We want to sell a frame for a 90 mm class brushed quadcopter, with flight control and motor drive included, to people who build and race them at indoor clubs. They crash a lot and change motors between heats, so a motor has to go in and out by hand, with no screws or glue (soldering its leads is fine). The builder adds four 8.5 x 20 mm coreless motors, propellers up to 55 mm across, a battery, a receiver and a small camera with a clear view forward. That's 40 g in all. Reckon on about 5,000 frames a year.

Each motor pulls 0.4 N. On one 3.7 V cell it draws 2.75 A, or 3.1 A when the cell is full. Some people fly two cells with motors wound for them, and some use smaller motors of up to 1 A on 1.25 mm two-pin plugs, so please cater for both. Camera, video transmitter, lights and buzzer need 0.93 A at 5 V between them, even from a cell run down to 3.0 V. We also want altitude sensing, flight logging and flight data drawn over the camera picture. Setup is over an ordinary Micro-USB cable, handled by people who have just walked across a carpet.

The frame has to fit a 115 x 100 mm tray in our carry case. Aim for 9 g without the builder's parts, because weight is what they compare first. It should take a hard landing of 10 N on the body and still fly, and motor vibration mustn't upset the flight sensors. It's for dry use only, mostly indoors.

# The design

## What the frame has to carry

Four motors give 4 x 0.4 = 1.6 N. With 40 g of builder's parts and a frame of about 12 g, the craft weighs 0.51 N, so thrust is about three times weight. Flight loads are small. The 10 N landing, some twenty times the flying weight, is the load that sizes the structure: 2.5 N at each motor if it lands flat, 10 N at one motor if it doesn't.

The electrical load is heavy for this size. Four motors at 3.1 A and 2.2 A for the accessory supply make 14.6 A from a full cell. I design for 15 A.

## One board or a frame plus a board

The electronics need a circuit board in any case. The question is what holds the motors. I compare arms of equal bending stiffness, taking 22 GPa for FR4, 2 GPa for nylon and 55 GPa for carbon plate.

| Option | Structure added to the electronics' board | Result |
|---|---|---|
| Moulded nylon arms | 14 cm² at 2.7 mm, 4.2 g | Heavier; eight motor wires and a board fixing to add |
| Carbon plate under a small board | 30 cm² at 0.9 mm, 4.3 g | Heavier; screws and wires to add |
| Arms cut in one with the board | 14 cm² at 1.2 mm, 3.1 g | Chosen; copper replaces the wires |

The price is that a broken arm scraps the electronics.

## Room for propellers and camera

The rear motors stand 58.4 mm apart, so 55 mm propellers clear each other by 3.4 mm. Front and rear motors on one side are 59.4 mm apart.

A square layout would put the front pair equally close, with the camera under the blades. I spread the front motors to 84 mm instead. That leaves 29 mm between their discs, where a tapering nose carries the camera. Two slanted slots of 5.5 x 1.4 mm take a rubber band round it. The diagonal is 91.8 mm and the outline about 101 x 86 mm.

## How thick the board is

Each arm is 11.3 to 12.6 mm wide and has a slot of 16 x 2.1 mm. The weakest section is at the slot's inner end, 23 mm from the motor axis, where 9.5 mm of width is left. At 1.2 mm thick its section modulus is 9.5 x 1.2² / 6 = 2.3 mm³.

| Thickness | Stress, flat 10 N landing | Sag against 1.2 mm | Laminate mass |
|---|---|---|---|
| 1.0 mm | 36 MPa | 1.7 times | 5.5 g |
| 1.2 mm | 25 MPa | 1 | 6.6 g |
| 1.6 mm | 14 MPa | 0.4 times | 8.8 g |

FR4 breaks at some 350 MPa in bending, so strength doesn't decide. Leadless chips sit at the arm roots, and bending cracks their solder joints. At 1.0 mm the arms would bend 1.7 times as far, while 1.6 mm adds 2.2 g. I take 1.2 mm. Full thrust gives only 0.4 x 23 / 2.3 = 4 MPa.

## Holding a smooth motor can

The can has no thread or flange. A rigid clamp ring would need a screw and would pass vibration straight to the gyroscope. A rubber grommet in a 10 mm ring at each arm tip is meant to hold the can and damp it.

Its bore is 8.2 mm for the 8.5 mm can. The rubber inside the ring is 0.9 mm thick and is squeezed to 0.75 mm, or 17 %. An 8.0 mm bore would squeeze it 25 % and make a thumb fit doubtful. I estimate 20 to 45 N to push a motor in, depending on friction; this needs testing.

The grommet's barb is 12.8 mm across, so it hooks 1.4 mm under the ring. Once the motor fills the bore, the barb can no longer fold inward, so the motor locks its own mount. The ring has a 5.7 mm mouth outward, too narrow for the 10 mm groove to slide out.

## Driving the motors

The propellers turn one way only, so each motor needs one switch. A high-side switch would need its gate level-shifted at 8.4 V. A low-side N-channel MOSFET runs straight from the processor's timer output. Each has a flyback diode, and a pull-down that keeps the motor off during reset.

The small two-pin sockets are good for 1 A, so they serve only the smaller plug-in motors. The 8.5 mm motors are soldered to two 0.8 mm plated holes further out on each arm. The battery lead gets 1.4 mm holes.

## 5 V from one cell or two

Accessories take 0.93 A, the receiver's regulator 0.3 A and the logic 0.37 A: 1.6 A in all. The battery ranges from 3.0 to 8.4 V, below and above the output. A single small buck-boost chip runs short of current at 3.0 V. I use a step-up to 5.5 V followed by a step-down to 5 V; two cells bypass the first stage. At 3.0 V the step-up draws about 5.5 x 1.5 / (3.0 x 0.9) = 3.1 A.

USB feeds only the logic, the small lamps on the arms and a 5 V receiver, through its own diode, so a cable can't be asked to run an LED strip or motors. A clamp array under the socket protects the supply and both data lines from static. The boot button is held while plugging in to load firmware.

## Pieces and how they are made

| Piece | Count | Material | Process |
|---|---|---|---|
| Frame board | 1 | FR4, four copper layers | Etched, laminated, drilled, plated, routed, then populated and reflowed |
| Grommet | 4 | Nitrile rubber, 55 Shore A | Compression moulded |
| Motor socket | 4 | PA66, phosphor bronze pins | Bought |
| Micro-USB socket | 1 | Stainless steel 304, liquid-crystal polymer insert | Bought |
| Boot button | 1 | – | Bought |

Routing asks for rounded inside corners. Apart from the USB socket's 0.6 mm wide slots, the smallest are 0.65 mm, in the nose window, so a 1.3 mm cutter reaches them. The 20,000 grommets a year justify a small mould of our own: 25 cavities need 800 shots. The grommet is round and soft, so it strips from two plates without slides.

## Wiring, assembly and service

There is no harness; all current runs in the board's copper. The builder's wires go to plated holes, with two rows of four at 2.54 mm pitch near the nose. Four 2.2 mm holes take M2 screws.

1. Reflow the chips, then solder the button, USB socket and motor sockets.
2. Test the board and load firmware.
3. Press each grommet down through its ring, over a hole in a jig, until the barb springs out. This comes before the motor, because the barb needs the empty bore.
4. The builder solders the battery, receiver and camera leads, pushes in the motors and connects them.

To change a motor, unsolder or unplug two leads and push the can out.

## Check against the brief

| Target | Verdict |
|---|---|
| 115 x 100 mm tray | Met: 101 x 86 mm |
| 90 mm class, 55 mm propellers | Met: 91.8 mm diagonal, 3.4 mm least clearance |
| Clear view forward | 29 mm between the front discs; to be tested with the camera fitted |
| 9 g | Missed: about 12 g. Laminate and grommets alone come to about 8.5 g, before copper and chips. A 1.0 mm board would save only 1.1 g; would the client accept 12 g, plus the fuse and the added copper? |
| 40 g load, 0.4 N per motor | Arms met, 4 MPa; the rubber's grip to be tested |
| 10 N landing | Laminate holds: 25 MPa flat, 101 MPa on one motor. The latter strains the surface 101 / 22,000 = 0.46 %, several times what leadless joints usually bear, so the chips must move off the arm roots. Solder joints and the rubber's grip to be tested |
| Motors in and out by hand | To be tested |
| Vibration at the sensors | To be tested |
| One or two cells, 15 A | Missed: I expect the hottest copper near 100 °C, enough to burn fingers and harm the cell. The 15 A path needs more copper; how much has to be worked out and then tested, and it adds weight |
| Small plug-in motors | Partly met: the sockets carry 1 A, with nothing to spare, but a can thinner than the 8.2 mm bore needs a sleeve, which isn't included. Four must go in the box, once the client names the can's diameter |
| 0.93 A at 5 V from 3.0 V | Designed for 0.93 A; to be tested |
| Altitude, logging, picture overlay | Barometer, log memory and overlay chip fitted; to be tested |
| Micro-USB and static | Socket and clamp fitted; discharge to be tested |
| 5,000 a year | Suits both processes; not costed |

These weak spots stay open. The battery input has no fuse, and the only hard stop is pulling the battery. A fuse must go right behind the battery holes; its rating, to carry 15 A and still blow on a short, has to be worked out. Disarming stops the motors, and the firmware must do the same when the radio signal drops, so that a lost link leaves no propeller turning. A MOSFET that fails shorted still runs its motor until the battery is pulled; does the client accept that, or must a second switch cut the supply? No circuit protects a 3.7 V motor from two cells. One full cell gives 4.2 V and two empty ones 6.0 V, so the firmware must take anything above 5 V for two cells and refuse to arm on them until set for 7.4 V motors. A wrong setting still burns the motors, so the box needs a warning. Both firmware rules are to be tested. A landing on one motor is the likeliest way to crack a chip's joint. The board is open to the air, which suits dry use only.

## Unfused battery, hot copper

The model that follows doesn't have the fuse, the added copper, the sleeves, the moved chips, the two firmware rules or the warning in the box yet. All of these hold up its release.

design.py (build123d, millimetres) builds the pieces and their assembly, and ends with product, the parts list, where each made piece names the folder of its shop programs. Its other words: bodies: what moves as one, the first standing still; joins: how the copies of a body hold; joints: a tree, each at 0 in the pose drawn; cables: drawn only; order: each copy with the way it comes from, and how far; show: about six seconds of the product at work; part_of: the larger machine; carries: the load of its use; yearly: how many are made in a year; spec: the ratings, loads, sizes and flows of such a product; drives: what moves each axis; tools: tool points with their payload.

FILE: design.py
"""Brushed micro quadcopter frame: one circuit board is airframe, flight controller and motor driver.
It is sold without motors: each of the four rotor axes is a rubber seat with its own switch, socket and solder holes."""
import math
from collections import namedtuple

from build123d import *


# Board. The origin lies midway between the front and rear motor pairs, and the nose points to +y.
BOARD_T = 1.2  # stiff enough for the leadless parts at the arms' roots
Arm = namedtuple("Arm", "x y angle socket_side shift")  # a right arm: motor axis, heading, and where its parts lie
FRONT = Arm(42, 29, 18, -1, 0)
REAR = Arm(29.2, -29, -44.5, 1, 0.5)
ARMS = [(FRONT, -1), (FRONT, 1), (REAR, 1), (REAR, -1)]  # with their hand: front left, front right, rear right, rear left

# An arm: u runs outward from the motor axis, v across. Corners are (u, v, radius).
RING_D, MOUTH_W = 10, 5.7
NECK_U, NECK_HALF, ARM_TAPER = -8.3, 6.3, 2
HEAD = [(NECK_U, NECK_HALF, 3), (-3.7, 9.45, 3), (6.8, 6.7, 3.5), (8.1, MOUTH_W / 2, 0.3)]
SLOT_U, SLOT_L, SLOT_W = -16, 16, 2.1
FRONT_ROOTS = (-26.1, 4), (-28.9, 2.5)  # u and radius where each edge of the arm meets the body
REAR_ROOTS = (-27.1, 2), (-27.2, 1)

# The body's right half. Corners are (x, y, radius).
WAIST = 15.4
NOSE = [(1.2, 46.4, 1.5), (3.2, 48.3, 3), (7.3, 48.3, 2.6), (8.4, 45, 1.5), (9.3, 43.9, 1.5), (9.3, 42.2, 1.5)]
FLANK = [(WAIST, 10.5, 5), (WAIST, 1.8, 2), (16.7, -1.1, 3.5)]
TAIL = [(3.4, -16.6, 1.6), (1.5, -14.2, 1)]
WINDOW = [(0, 41.9, 1), (1.2, 43.2, 0.7), (2.6, 43.2, 0.8), (3.2, 38.3, 5), (5.3, 32.5, 0.65), (3.9, 32, 0.65), (1.9, 37.4, 2.6)]
BAND_SLOT_AT, BAND_SLOT_L, BAND_SLOT_W, BAND_SLOT_ANGLE = (9.15, 32.6), 5.5, 1.4, 108  # for the camera's rubber band
MOUNT_D = 2.2  # M2 clearance
TAIL_MOUNT = (0, -11.3)
MOUNTS = [(-6.95, 42.8), (6.95, 42.8), (0, 32.1), TAIL_MOUNT]

# Plated holes for the builder's wires
WIRE_HOLE_D = 0.8
BATTERY_HOLE_D = 1.4
ROW_Y, ROW_INNER_X, ROW_PITCH = 27.3, 3.9, 2.54
LEFT_ROW = [(-ROW_INNER_X - k * ROW_PITCH, ROW_Y) for k in (3, 2, 1, 0)]
RIGHT_ROW = [(ROW_INNER_X + k * ROW_PITCH, ROW_Y) for k in range(4)]
AUX_HOLES = [(-1.05, ROW_Y), (1.05, ROW_Y)]
RECEIVER_HOLES = [(-13.5, -0.4), (-11.8, -1.1), (-13.2, -2.6), (-11.5, -3.3)]
LINK_HOLES = [(-14.7, 25.3), (-6.1, -11.2)]
BATTERY_HOLES = [(-3.4, -14), (3.4, -14)]
LEAD_U, LEAD_W = -11, 3.5  # motor leads; w runs across an arm toward its socket

# Grommet: a domed flange above the board and a barb below it, of 55 Shore A
GROMMET_D, GROMMET_H, BORE_R = 15.2, 6, 0.5
GROMMET_BORE = 8.2  # 0.3 under the can of an 8.5 x 20 coreless motor, which a thumb pushes in
CROWN_D, DOME_R, RIM_T = 9.4, 4.5, 0.7
GROOVE_D, GROOVE_W = RING_D, BOARD_T - 0.1
LIP_CHAMFER = 0.3  # each lip rides up onto the board's edge
BARB_D = 12.8  # its cone starts at the crown's size, so that it enters the ring

# Motor socket: right angle, as Molex PicoBlade 53048-0210, for a 51021 plug of 1.25 pitch. x runs from the pins to the mouth.
SOCKET_U, SOCKET_W = -17.7, 3.6
SOCKET_BACK, SOCKET_WALL_X, SOCKET_FLOOR_X = -1.05, 0.2, 0.8
SOCKET_STEP_X, SOCKET_ROOF_END, SOCKET_MOUTH, SOCKET_EAR_END = 2.3, 3.1, 3.7, 4.45
SOCKET_WIDTH, SOCKET_WALL, SOCKET_STEP, SOCKET_LATCH = 4.25, 0.45, 0.2, 0.5
SOCKET_H, SOCKET_CHEEK_H = 3.5, 1.8
PIN_PITCH, PIN_SIDE, PIN_HOLE_D = 1.25, 0.3, 0.5
PIN_Z, PIN_REACH, PIN_TAIL, PIN_BEND_R = 1.5, 2.8, 2.3, 0.2

# USB 2.0 Micro-B socket, Molex 105017-0001: mouth 6.9 x 1.85, tongue 5 x 0.6. x runs to the mouth.
USB_AT = (12.7, 6.15)
USB_BACK, USB_MOUTH, USB_SHEET = -1.6, 3.4, 0.3
USB_W, USB_H, USB_CORNER = 6.9, 1.85, 0.75
USB_LIP_L, USB_LIP_ANGLE, USB_LIP_W, USB_SIDE_LIP_H = 0.65, 30, 6, 0.8
USB_WINDOWS = [(1.8, 2.4, 1.3, 0.8), (-1.15, 2.25, 0.9, 0.9)]  # x, y, length, width: for the plug's latches, and over the insert
USB_PEG_AT, USB_PEG_D, USB_PEG_HOLE_D = (-1.46, 2.5), 0.6, 0.85
USB_LEG_AT, USB_LEG_L, USB_LEG_SLOT, USB_LEG_DEPTH = (1.24, 3.5), 0.7, (1.3, 0.6), 0.8
USB_LUG_L, USB_LUG_Y = 1.3, 4.6  # a flat solder lug beside each leg
TONGUE_ROOT, TONGUE_TIP, TONGUE_W, TONGUE_T, TONGUE_Z = -0.1, 2.25, 5, 0.6, 1.55
USB_PITCH, USB_TAIL = 0.65, (0.5, 0.25, 0.45)

# Boot button, Alps SKRK
BUTTON_AT = (-14.45, 11.9)
BUTTON_W, BUTTON_L, BUTTON_H, BUTTON_CORNER = 2.9, 3.9, 1.4, 0.3
BUTTON_TABS = (1, 4.7, 0.15)
KEY_D, KEY_TOP, KEY_TRAVEL, KEY_PLAY = 1.8, 2, 0.2, 0.06
KEY_RIM_D, KEY_RIM_Z, KEY_RIM_T = 2.3, 0.8, 0.4

BOARD_Z = (GROMMET_H - BOARD_T) / 2
TOP_Z = BOARD_Z + BOARD_T
BASE = (Align.CENTER, Align.CENTER, Align.MIN)
AHEAD = (Align.MIN, Align.CENTER, Align.MIN)


def on_arm(arm, hand, u, v):
    """The place (x, y) of a point of an arm."""
    c, s = math.cos(math.radians(arm.angle)), math.sin(math.radians(arm.angle))
    return hand * (arm.x + u * c - v * s), arm.y + u * s + v * c


def on_beam(arm, hand, u, w):
    """The same, with w toward the beam that carries the socket."""
    return on_arm(arm, hand, u, w * arm.socket_side)


def both_sides(x, y):
    return [(x, -y), (x, y)]


def heading(arm, hand):
    return arm.angle if hand > 0 else 180 - arm.angle


def arm_corners(arm, roots):
    """A right arm's outline, out along one edge and back along the other."""
    out, back = ([(u, NECK_HALF + (u - NECK_U) * math.tan(math.radians(ARM_TAPER)), r), *HEAD, (0, MOUTH_W / 2, 0)] for u, r in roots)
    return [(*on_arm(arm, 1, u, v), r) for u, v, r in out] + [(*on_arm(arm, 1, u, -v), r) for u, v, r in back[::-1]]


def symmetric_face(right_half):
    """A face from the rounded corners of its right half."""
    corners = right_half + [(-x, y, r) for x, y, r in right_half[::-1] if x]
    with BuildSketch() as shape:
        with BuildLine():
            Polyline([(x, y) for x, y, _ in corners], close=True)
        make_face()
        for x, y, r in corners:
            if r:
                fillet(shape.vertices().sort_by_distance((x, y, 0))[0], r)
    return shape.sketch


def routed_face():
    """The board as the router leaves it: outline, rings, slots and window."""
    outline = symmetric_face(NOSE + arm_corners(FRONT, FRONT_ROOTS) + FLANK + arm_corners(REAR, REAR_ROOTS) + TAIL)
    window = symmetric_face(WINDOW)
    with BuildSketch() as plan:
        add(outline)
        add(window, mode=Mode.SUBTRACT)
        for arm, hand in ARMS:
            with Locations(on_arm(arm, hand, 0, 0)):
                Circle(RING_D / 2, mode=Mode.SUBTRACT)
            with Locations(on_arm(arm, hand, SLOT_U, 0)):
                SlotOverall(SLOT_L, SLOT_W, rotation=heading(arm, hand), mode=Mode.SUBTRACT)
        for hand in (-1, 1):
            with Locations((hand * BAND_SLOT_AT[0], BAND_SLOT_AT[1])):
                SlotOverall(BAND_SLOT_L, BAND_SLOT_W, rotation=hand * BAND_SLOT_ANGLE, mode=Mode.SUBTRACT)
    return plan.sketch


def make_frame_board():
    plan = routed_face()
    with BuildPart() as board:
        extrude(plan, amount=BOARD_T, dir=(0, 0, 1))
        with Locations(MOUNTS):
            Hole(MOUNT_D / 2)
        with Locations(LEFT_ROW + RIGHT_ROW + AUX_HOLES + RECEIVER_HOLES + LINK_HOLES):
            Hole(WIRE_HOLE_D / 2)
        with Locations(BATTERY_HOLES):
            Hole(BATTERY_HOLE_D / 2)
        for arm, hand in ARMS:
            with Locations([on_beam(arm, hand, LEAD_U + arm.shift, side * LEAD_W) for side in (-1, 1)]):
                Hole(WIRE_HOLE_D / 2)
            with Locations([on_beam(arm, hand, SOCKET_U, SOCKET_W + side * PIN_PITCH / 2) for side in (-1, 1)]):
                Hole(PIN_HOLE_D / 2)
        with Locations(USB_AT):
            with Locations(both_sides(*USB_PEG_AT)):
                Hole(USB_PEG_HOLE_D / 2)
        with BuildSketch():
            with Locations(USB_AT):
                with Locations(both_sides(*USB_LEG_AT)):
                    SlotOverall(*USB_LEG_SLOT)
        extrude(amount=BOARD_T, mode=Mode.SUBTRACT)
    return board.part


def make_grommet():
    bore, crown, end, lip = GROMMET_BORE / 2, CROWN_D / 2, GROMMET_H / 2, GROOVE_W / 2
    flange, barb = (GROMMET_D / 2, lip + RIM_T), (BARB_D / 2, -lip - RIM_T)
    with BuildPart() as grommet:
        with BuildSketch(Plane.XZ) as section:
            with BuildLine():
                Polyline((crown, end), (bore, end), (bore, -end), (crown, -end), barb, (BARB_D / 2, -lip),
                         (GROOVE_D / 2, -lip), (GROOVE_D / 2, lip), (GROMMET_D / 2, lip), flange)
                RadiusArc((crown, end), flange, DOME_R)
            make_face()
            fillet(section.vertices().group_by(Axis.X)[0], BORE_R)
            for corner in (GROMMET_D / 2, lip, 0), (BARB_D / 2, -lip, 0):
                chamfer(section.vertices().sort_by_distance(corner)[0], LIP_CHAMFER)
        revolve(axis=Axis.Z)
    return grommet.part


def make_socket_pin():
    with BuildPart() as pin:
        with BuildLine():
            FilletPolyline((0, 0, -PIN_TAIL), (0, 0, PIN_Z), (PIN_REACH, 0, PIN_Z), radius=PIN_BEND_R)
        with BuildSketch(Plane.XY.offset(-PIN_TAIL)):
            Rectangle(PIN_SIDE, PIN_SIDE)
        sweep()
    return pin.part


def make_motor_socket():
    inside = SOCKET_WIDTH - 2 * SOCKET_WALL
    with BuildPart() as socket:
        with BuildSketch(Plane.XZ):
            Polygon((SOCKET_BACK, 0), (SOCKET_EAR_END, 0), (SOCKET_EAR_END, SOCKET_CHEEK_H), (SOCKET_ROOF_END, SOCKET_H),
                    (SOCKET_WALL_X, SOCKET_H), (SOCKET_BACK, SOCKET_CHEEK_H), align=None)
        extrude(amount=SOCKET_WIDTH / 2, both=True)
        with BuildSketch(Plane.YZ.offset(SOCKET_WALL_X)):  # open behind, between two cheeks
            Rectangle(inside, 2 * SOCKET_H)
        extrude(amount=SOCKET_BACK - SOCKET_WALL_X, mode=Mode.SUBTRACT)
        with BuildSketch(Plane.YZ.offset(SOCKET_FLOOR_X)):  # room for the plug
            with Locations((0, SOCKET_H / 2)):
                Rectangle(inside, SOCKET_H - 2 * SOCKET_WALL)
        extrude(amount=SOCKET_MOUTH, mode=Mode.SUBTRACT)
        # The roof steps down; roof and floor end short of the two ears.
        with Locations((SOCKET_STEP_X, 0, SOCKET_H - SOCKET_STEP), (SOCKET_ROOF_END, 0, SOCKET_WALL), (SOCKET_MOUTH, 0, 0)):
            Box(SOCKET_EAR_END, inside, SOCKET_H, align=AHEAD, mode=Mode.SUBTRACT)
        with Locations((SOCKET_STEP_X, 0, SOCKET_H - SOCKET_WALL)):  # window for the plug's catch
            Box(SOCKET_LATCH, SOCKET_LATCH, SOCKET_WALL, align=AHEAD, mode=Mode.SUBTRACT)
        with BuildSketch(Plane.YZ):
            with Locations((-PIN_PITCH / 2, PIN_Z), (PIN_PITCH / 2, PIN_Z)):
                Rectangle(PIN_SIDE, PIN_SIDE)
        extrude(amount=SOCKET_FLOOR_X, mode=Mode.SUBTRACT)
    return socket.part


def usb_section(grow):
    """The Micro-B opening, grown by so much all round."""
    with BuildSketch() as section:
        with Locations((0, USB_SHEET + USB_H / 2)):
            Rectangle(USB_W + 2 * grow, USB_H + 2 * grow)
        chamfer(section.vertices().group_by(Axis.Y)[0], USB_CORNER + 0.6 * grow)
        fillet(section.vertices().group_by(Axis.Y)[-1], 0.2 + grow)
    return section.sketch


def make_usb_shell():
    outside, opening = (Plane.YZ.offset(USB_BACK) * usb_section(grow) for grow in (USB_SHEET, 0))
    top = USB_SHEET + USB_H
    with BuildPart() as shell:
        extrude(outside, amount=USB_MOUTH - USB_BACK, dir=(1, 0, 0))
        with Locations(Location((USB_MOUTH, 0, top), (0, -USB_LIP_ANGLE, 0))):  # flared lips lead the plug in
            Box(USB_LIP_L, USB_LIP_W, USB_SHEET, align=AHEAD)
        with Locations(Location((USB_MOUTH, 0, USB_SHEET), (180, -USB_LIP_ANGLE, 0))):
            Box(USB_LIP_L, USB_W - 2 * USB_CORNER, USB_SHEET, align=AHEAD)
        for side in (-1, 1):
            with Locations(Location((USB_MOUTH, side * USB_W / 2, TONGUE_Z), (-90 * side, -USB_LIP_ANGLE, 0))):
                Box(USB_LIP_L, USB_SIDE_LIP_H, USB_SHEET, align=AHEAD)
        with BuildSketch(Plane.XY.offset(-USB_LEG_DEPTH)):
            with Locations(both_sides(USB_LEG_AT[0], (USB_W + USB_SHEET) / 2)):
                Rectangle(USB_LEG_L, USB_SHEET)
        extrude(amount=USB_LEG_DEPTH + TONGUE_Z)
        with BuildSketch():
            with Locations(both_sides(USB_LEG_AT[0], (USB_W / 2 + USB_LUG_Y) / 2)):
                RectangleRounded(USB_LUG_L, USB_LUG_Y - USB_W / 2, USB_SHEET)
        extrude(amount=USB_SHEET)
        with BuildSketch(Plane.XY.offset(-USB_LEG_DEPTH)):
            with Locations(both_sides(*USB_PEG_AT)):
                Circle(USB_PEG_D / 2)
        extrude(amount=USB_LEG_DEPTH + USB_SHEET)
        extrude(opening, amount=USB_MOUTH - USB_BACK, dir=(1, 0, 0), mode=Mode.SUBTRACT)
        with BuildSketch(Plane.XY.offset(top)):
            for x, y, length, width in USB_WINDOWS:
                with Locations(both_sides(x, y)):
                    Rectangle(length, width)
        extrude(amount=USB_SHEET, mode=Mode.SUBTRACT)
    return shell.part


def make_usb_insert():
    opening = Plane.YZ.offset(USB_BACK) * usb_section(0)
    with BuildPart() as insert:
        extrude(opening, amount=TONGUE_ROOT - USB_BACK, dir=(1, 0, 0))
        with BuildSketch(Plane.YZ.offset(TONGUE_ROOT)):
            with Locations((0, TONGUE_Z)):
                Rectangle(TONGUE_W, TONGUE_T)
        extrude(amount=TONGUE_TIP - TONGUE_ROOT)
        chamfer(insert.edges().group_by(Axis.X)[-1], 0.15)
        with Locations((USB_BACK, 0, 0)):  # the five contacts' tails
            with GridLocations(0, USB_PITCH, 1, 5):
                Box(*USB_TAIL, align=(Align.MAX, Align.CENTER, Align.MIN))
    return insert.part


def make_button_case():
    with BuildPart() as case:
        Box(BUTTON_W, BUTTON_L, BUTTON_H, align=BASE)
        chamfer(case.edges().filter_by(Axis.Z), BUTTON_CORNER)
        Box(*BUTTON_TABS, align=BASE)
        with Locations((0, 0, KEY_RIM_Z - KEY_TRAVEL)):
            Cylinder((KEY_RIM_D + KEY_PLAY) / 2, KEY_RIM_T + KEY_TRAVEL, align=BASE, mode=Mode.SUBTRACT)
            Cylinder((KEY_D + KEY_PLAY) / 2, BUTTON_H, align=BASE, mode=Mode.SUBTRACT)
    return case.part


def make_button_key():
    with BuildPart() as key:
        with Locations((0, 0, KEY_RIM_Z)):
            Cylinder(KEY_RIM_D / 2, KEY_RIM_T, align=BASE)
            Cylinder(KEY_D / 2, KEY_TOP - KEY_RIM_Z, align=BASE)
        fillet(key.edges().sort_by(Axis.Z)[-1], 0.2)
    return key.part


if __name__ == "__main__":
    grommet, socket, pin = make_grommet(), make_motor_socket(), make_socket_pin()
    seats = [Pos(*on_arm(arm, hand, 0, 0), GROMMET_H / 2) for arm, hand in ARMS]
    sockets = [Pos(*on_beam(arm, hand, SOCKET_U, SOCKET_W), TOP_Z) * Rot(0, 0, heading(arm, hand)) for arm, hand in ARMS]
    assembly = Compound(children=[
        Pos(0, 0, BOARD_Z) * make_frame_board(),  # Frame board-1
        *[place * grommet for place in seats],  # Grommet
        *[place * socket for place in sockets],  # Motor socket
        *[place * Pos(0, side * PIN_PITCH / 2) * pin for place in sockets for side in (-1, 1)],  # Socket pin
        Pos(*USB_AT, TOP_Z) * make_usb_shell(),  # USB shell-1
        Pos(*USB_AT, TOP_Z) * make_usb_insert(),  # USB insert-1
        Pos(*BUTTON_AT, TOP_Z) * make_button_case(),  # Button case-1
        Pos(*BUTTON_AT, TOP_Z) * make_button_key(),  # Button key-1
    ])

UP = [0, 0, 1]
PICOBLADE = "motor socket, PicoBlade type, 2 pins, 1.25 pitch, right angle"
MICRO_B = "USB Micro-B socket Molex 105017-0001, 5 V"
TACT_SWITCH = "tactile switch Alps SKRK, 12 V 50 mA, 1.6 N"
GROMMETS = [f"Grommet-{k}" for k in range(1, 5)]
THRUST = 0.4  # N, of one 8.5 x 20 motor
LANDING = 10  # N, a hard landing at twenty times the flying weight

product = {
    "name": "Brushed micro quadcopter PCB frame",
    "yearly": 5000,
    "part_of": "90 mm brushed quadcopter",
    "pieces": {
        "Frame board": {"folder": "frame_board", "material": "FR4", "finish": "black plastic"},
        "Grommet": {"folder": "grommet", "material": "rubber NBR", "finish": "black rubber"},
        "Motor socket": {"bought": PICOBLADE, "material": "PA6", "finish": "#efe6c4 plastic", "grams": 0.05},
        "Socket pin": {"bought": PICOBLADE, "material": "phosphor bronze", "finish": "tin", "grams": 0.005},
        "USB shell": {"bought": MICRO_B, "material": "stainless steel 304", "finish": "nickel", "grams": 0.2},
        "USB insert": {"bought": MICRO_B, "material": "PA6-GF30", "finish": "dark grey plastic", "grams": 0.05},
        "Button case": {"bought": TACT_SWITCH, "finish": "nickel", "grams": 0.03},
        "Button key": {"bought": TACT_SWITCH, "finish": "dark grey plastic", "grams": 0.005},
    },
    "bodies": {"frame": ["Frame board-1"], "key": ["Button key-1"]},
    "joins": [
        *[[f"Socket pin-{k}", "Frame board-1", "solder"] for k in range(1, 9)],
        ["USB shell-1", "Frame board-1", "solder"],
        ["Button case-1", "Frame board-1", "solder"],
        *[[name, "Frame board-1", "snap"] for name in GROMMETS],
    ],
    "joints": [{"name": "boot", "type": "slide", "on": "frame", "moves": "key", "at": [*BUTTON_AT, TOP_Z + KEY_TOP], "axis": [0, 0, -1], "range": [0, KEY_TRAVEL]}],
    # The buyer fits four 8.5 x 20 motors; their propellers, up to 55 across, clear each other by 3.
    "drives": [],
    # Half of the payload is motors and propellers in the grommets, half is cell, camera and receiver on the body
    "tools": [{"on": "Frame board-1", "at": [0, 0, BOARD_Z], "payload_kg": 0.04}],
    # All current runs in the board's copper; there is no harness.
    # VBAT     3.0 to 8.4 V, 15 A from the battery holes J1: four motors of up to 3.1 A, and 2.2 A for the converter on one full cell.
    #          The motors are wound for the pack: 3.7 V, 2.75 A on one cell; 7.4 V, about 1.5 A on two.
    #          Front left Q1, J15; front right Q2, J16; rear right Q3, J17; rear left Q4, J18. Each is a low-side MOSFET on a timer
    #          output, with a flyback diode, a pull-down that keeps it off in reset, and two holes for the motor's soldered leads.
    #          The sockets J11 to J14 lie in parallel, for smaller plug-in motors of up to 1 A.
    # VMID     5.5 V, 1.5 A from the step-up U10 on one cell (3.1 A from a cell at 3.0 V, against 5.7 A); two cells pass through D3.
    # +5V      1.6 A of the 3 A of the step-down U6: 0.93 A at the pads (camera and transmitter 0.42 on J4; LED strip 0.48 with Q6
    #          and buzzer 0.03 with Q5 on J3), U8 and VLOGIC.
    # VLOGIC   4.7 V, 0.37 A from +5V or USB, through a diode each: U7, overlay U2 (SPI 2, 0.06), arm lamps (0.04) and a receiver
    #          on J6 (0.07). USB feeds nothing else.
    # VBUS     5 V, 0.37 A from the USB socket J2. The TVS array U11 under the socket clamps it and both data lines
    # +3V3     0.2 A from U7: processor U1, gyroscope U4 (SPI 1), log memory U3 (SPI 3), barometer U5 (I2C 3), radio U9 (port 5).
    # +3V3_RX  0.3 A from U8: a receiver on J9.
    # No brakes, encoders or stop button: disarming stops the motors, and pulling the battery is the hard stop.
    # The cell is the buyer's, and VBAT has no fuse. U6, U7 and U8 limit their currents, and U1 warns of a low cell.
    "cables": [],
    "order": [
        {"put": ["Frame board-1"]},
        {"put": ["Button case-1", "Button key-1"], "from": UP, "travel": 5},
        {"put": ["USB shell-1", "USB insert-1"], "from": UP, "travel": 5},
        *[{"put": [f"Motor socket-{k}", f"Socket pin-{2 * k - 1}", f"Socket pin-{2 * k}"], "from": UP, "travel": 5} for k in range(1, 5)],
        # Each grommet is pressed down over a hole in the jig, until its barb springs out under the ring.
        *[{"put": [name], "from": UP, "travel": GROMMET_H} for name in GROMMETS],
    ],
    "show": [
        {"move": {"boot": KEY_TRAVEL}, "seconds": 1},
        {"light": True, "seconds": 1.5},
        {"move": {"boot": 0}, "seconds": 1},
        {"light": False, "seconds": 0.5},
        {"light": True, "seconds": 2},
    ],
    "carries": [{"on": GROMMETS, "newtons": 0.2}, {"on": ["Frame board-1"], "newtons": 0.2}],
    "spec": {
        "size": [102, 86, None], "grams": 9,
        "volts": 3.7,  # one cell or two
        "loads": [
            *({"on": name, "newtons": THRUST, "way": UP} for name in GROMMETS),
            {"on": "Frame board-1", "newtons": LANDING, "way": [0, 0, -1], "at": [0, 0, TOP_Z]},
        ],
    },
}
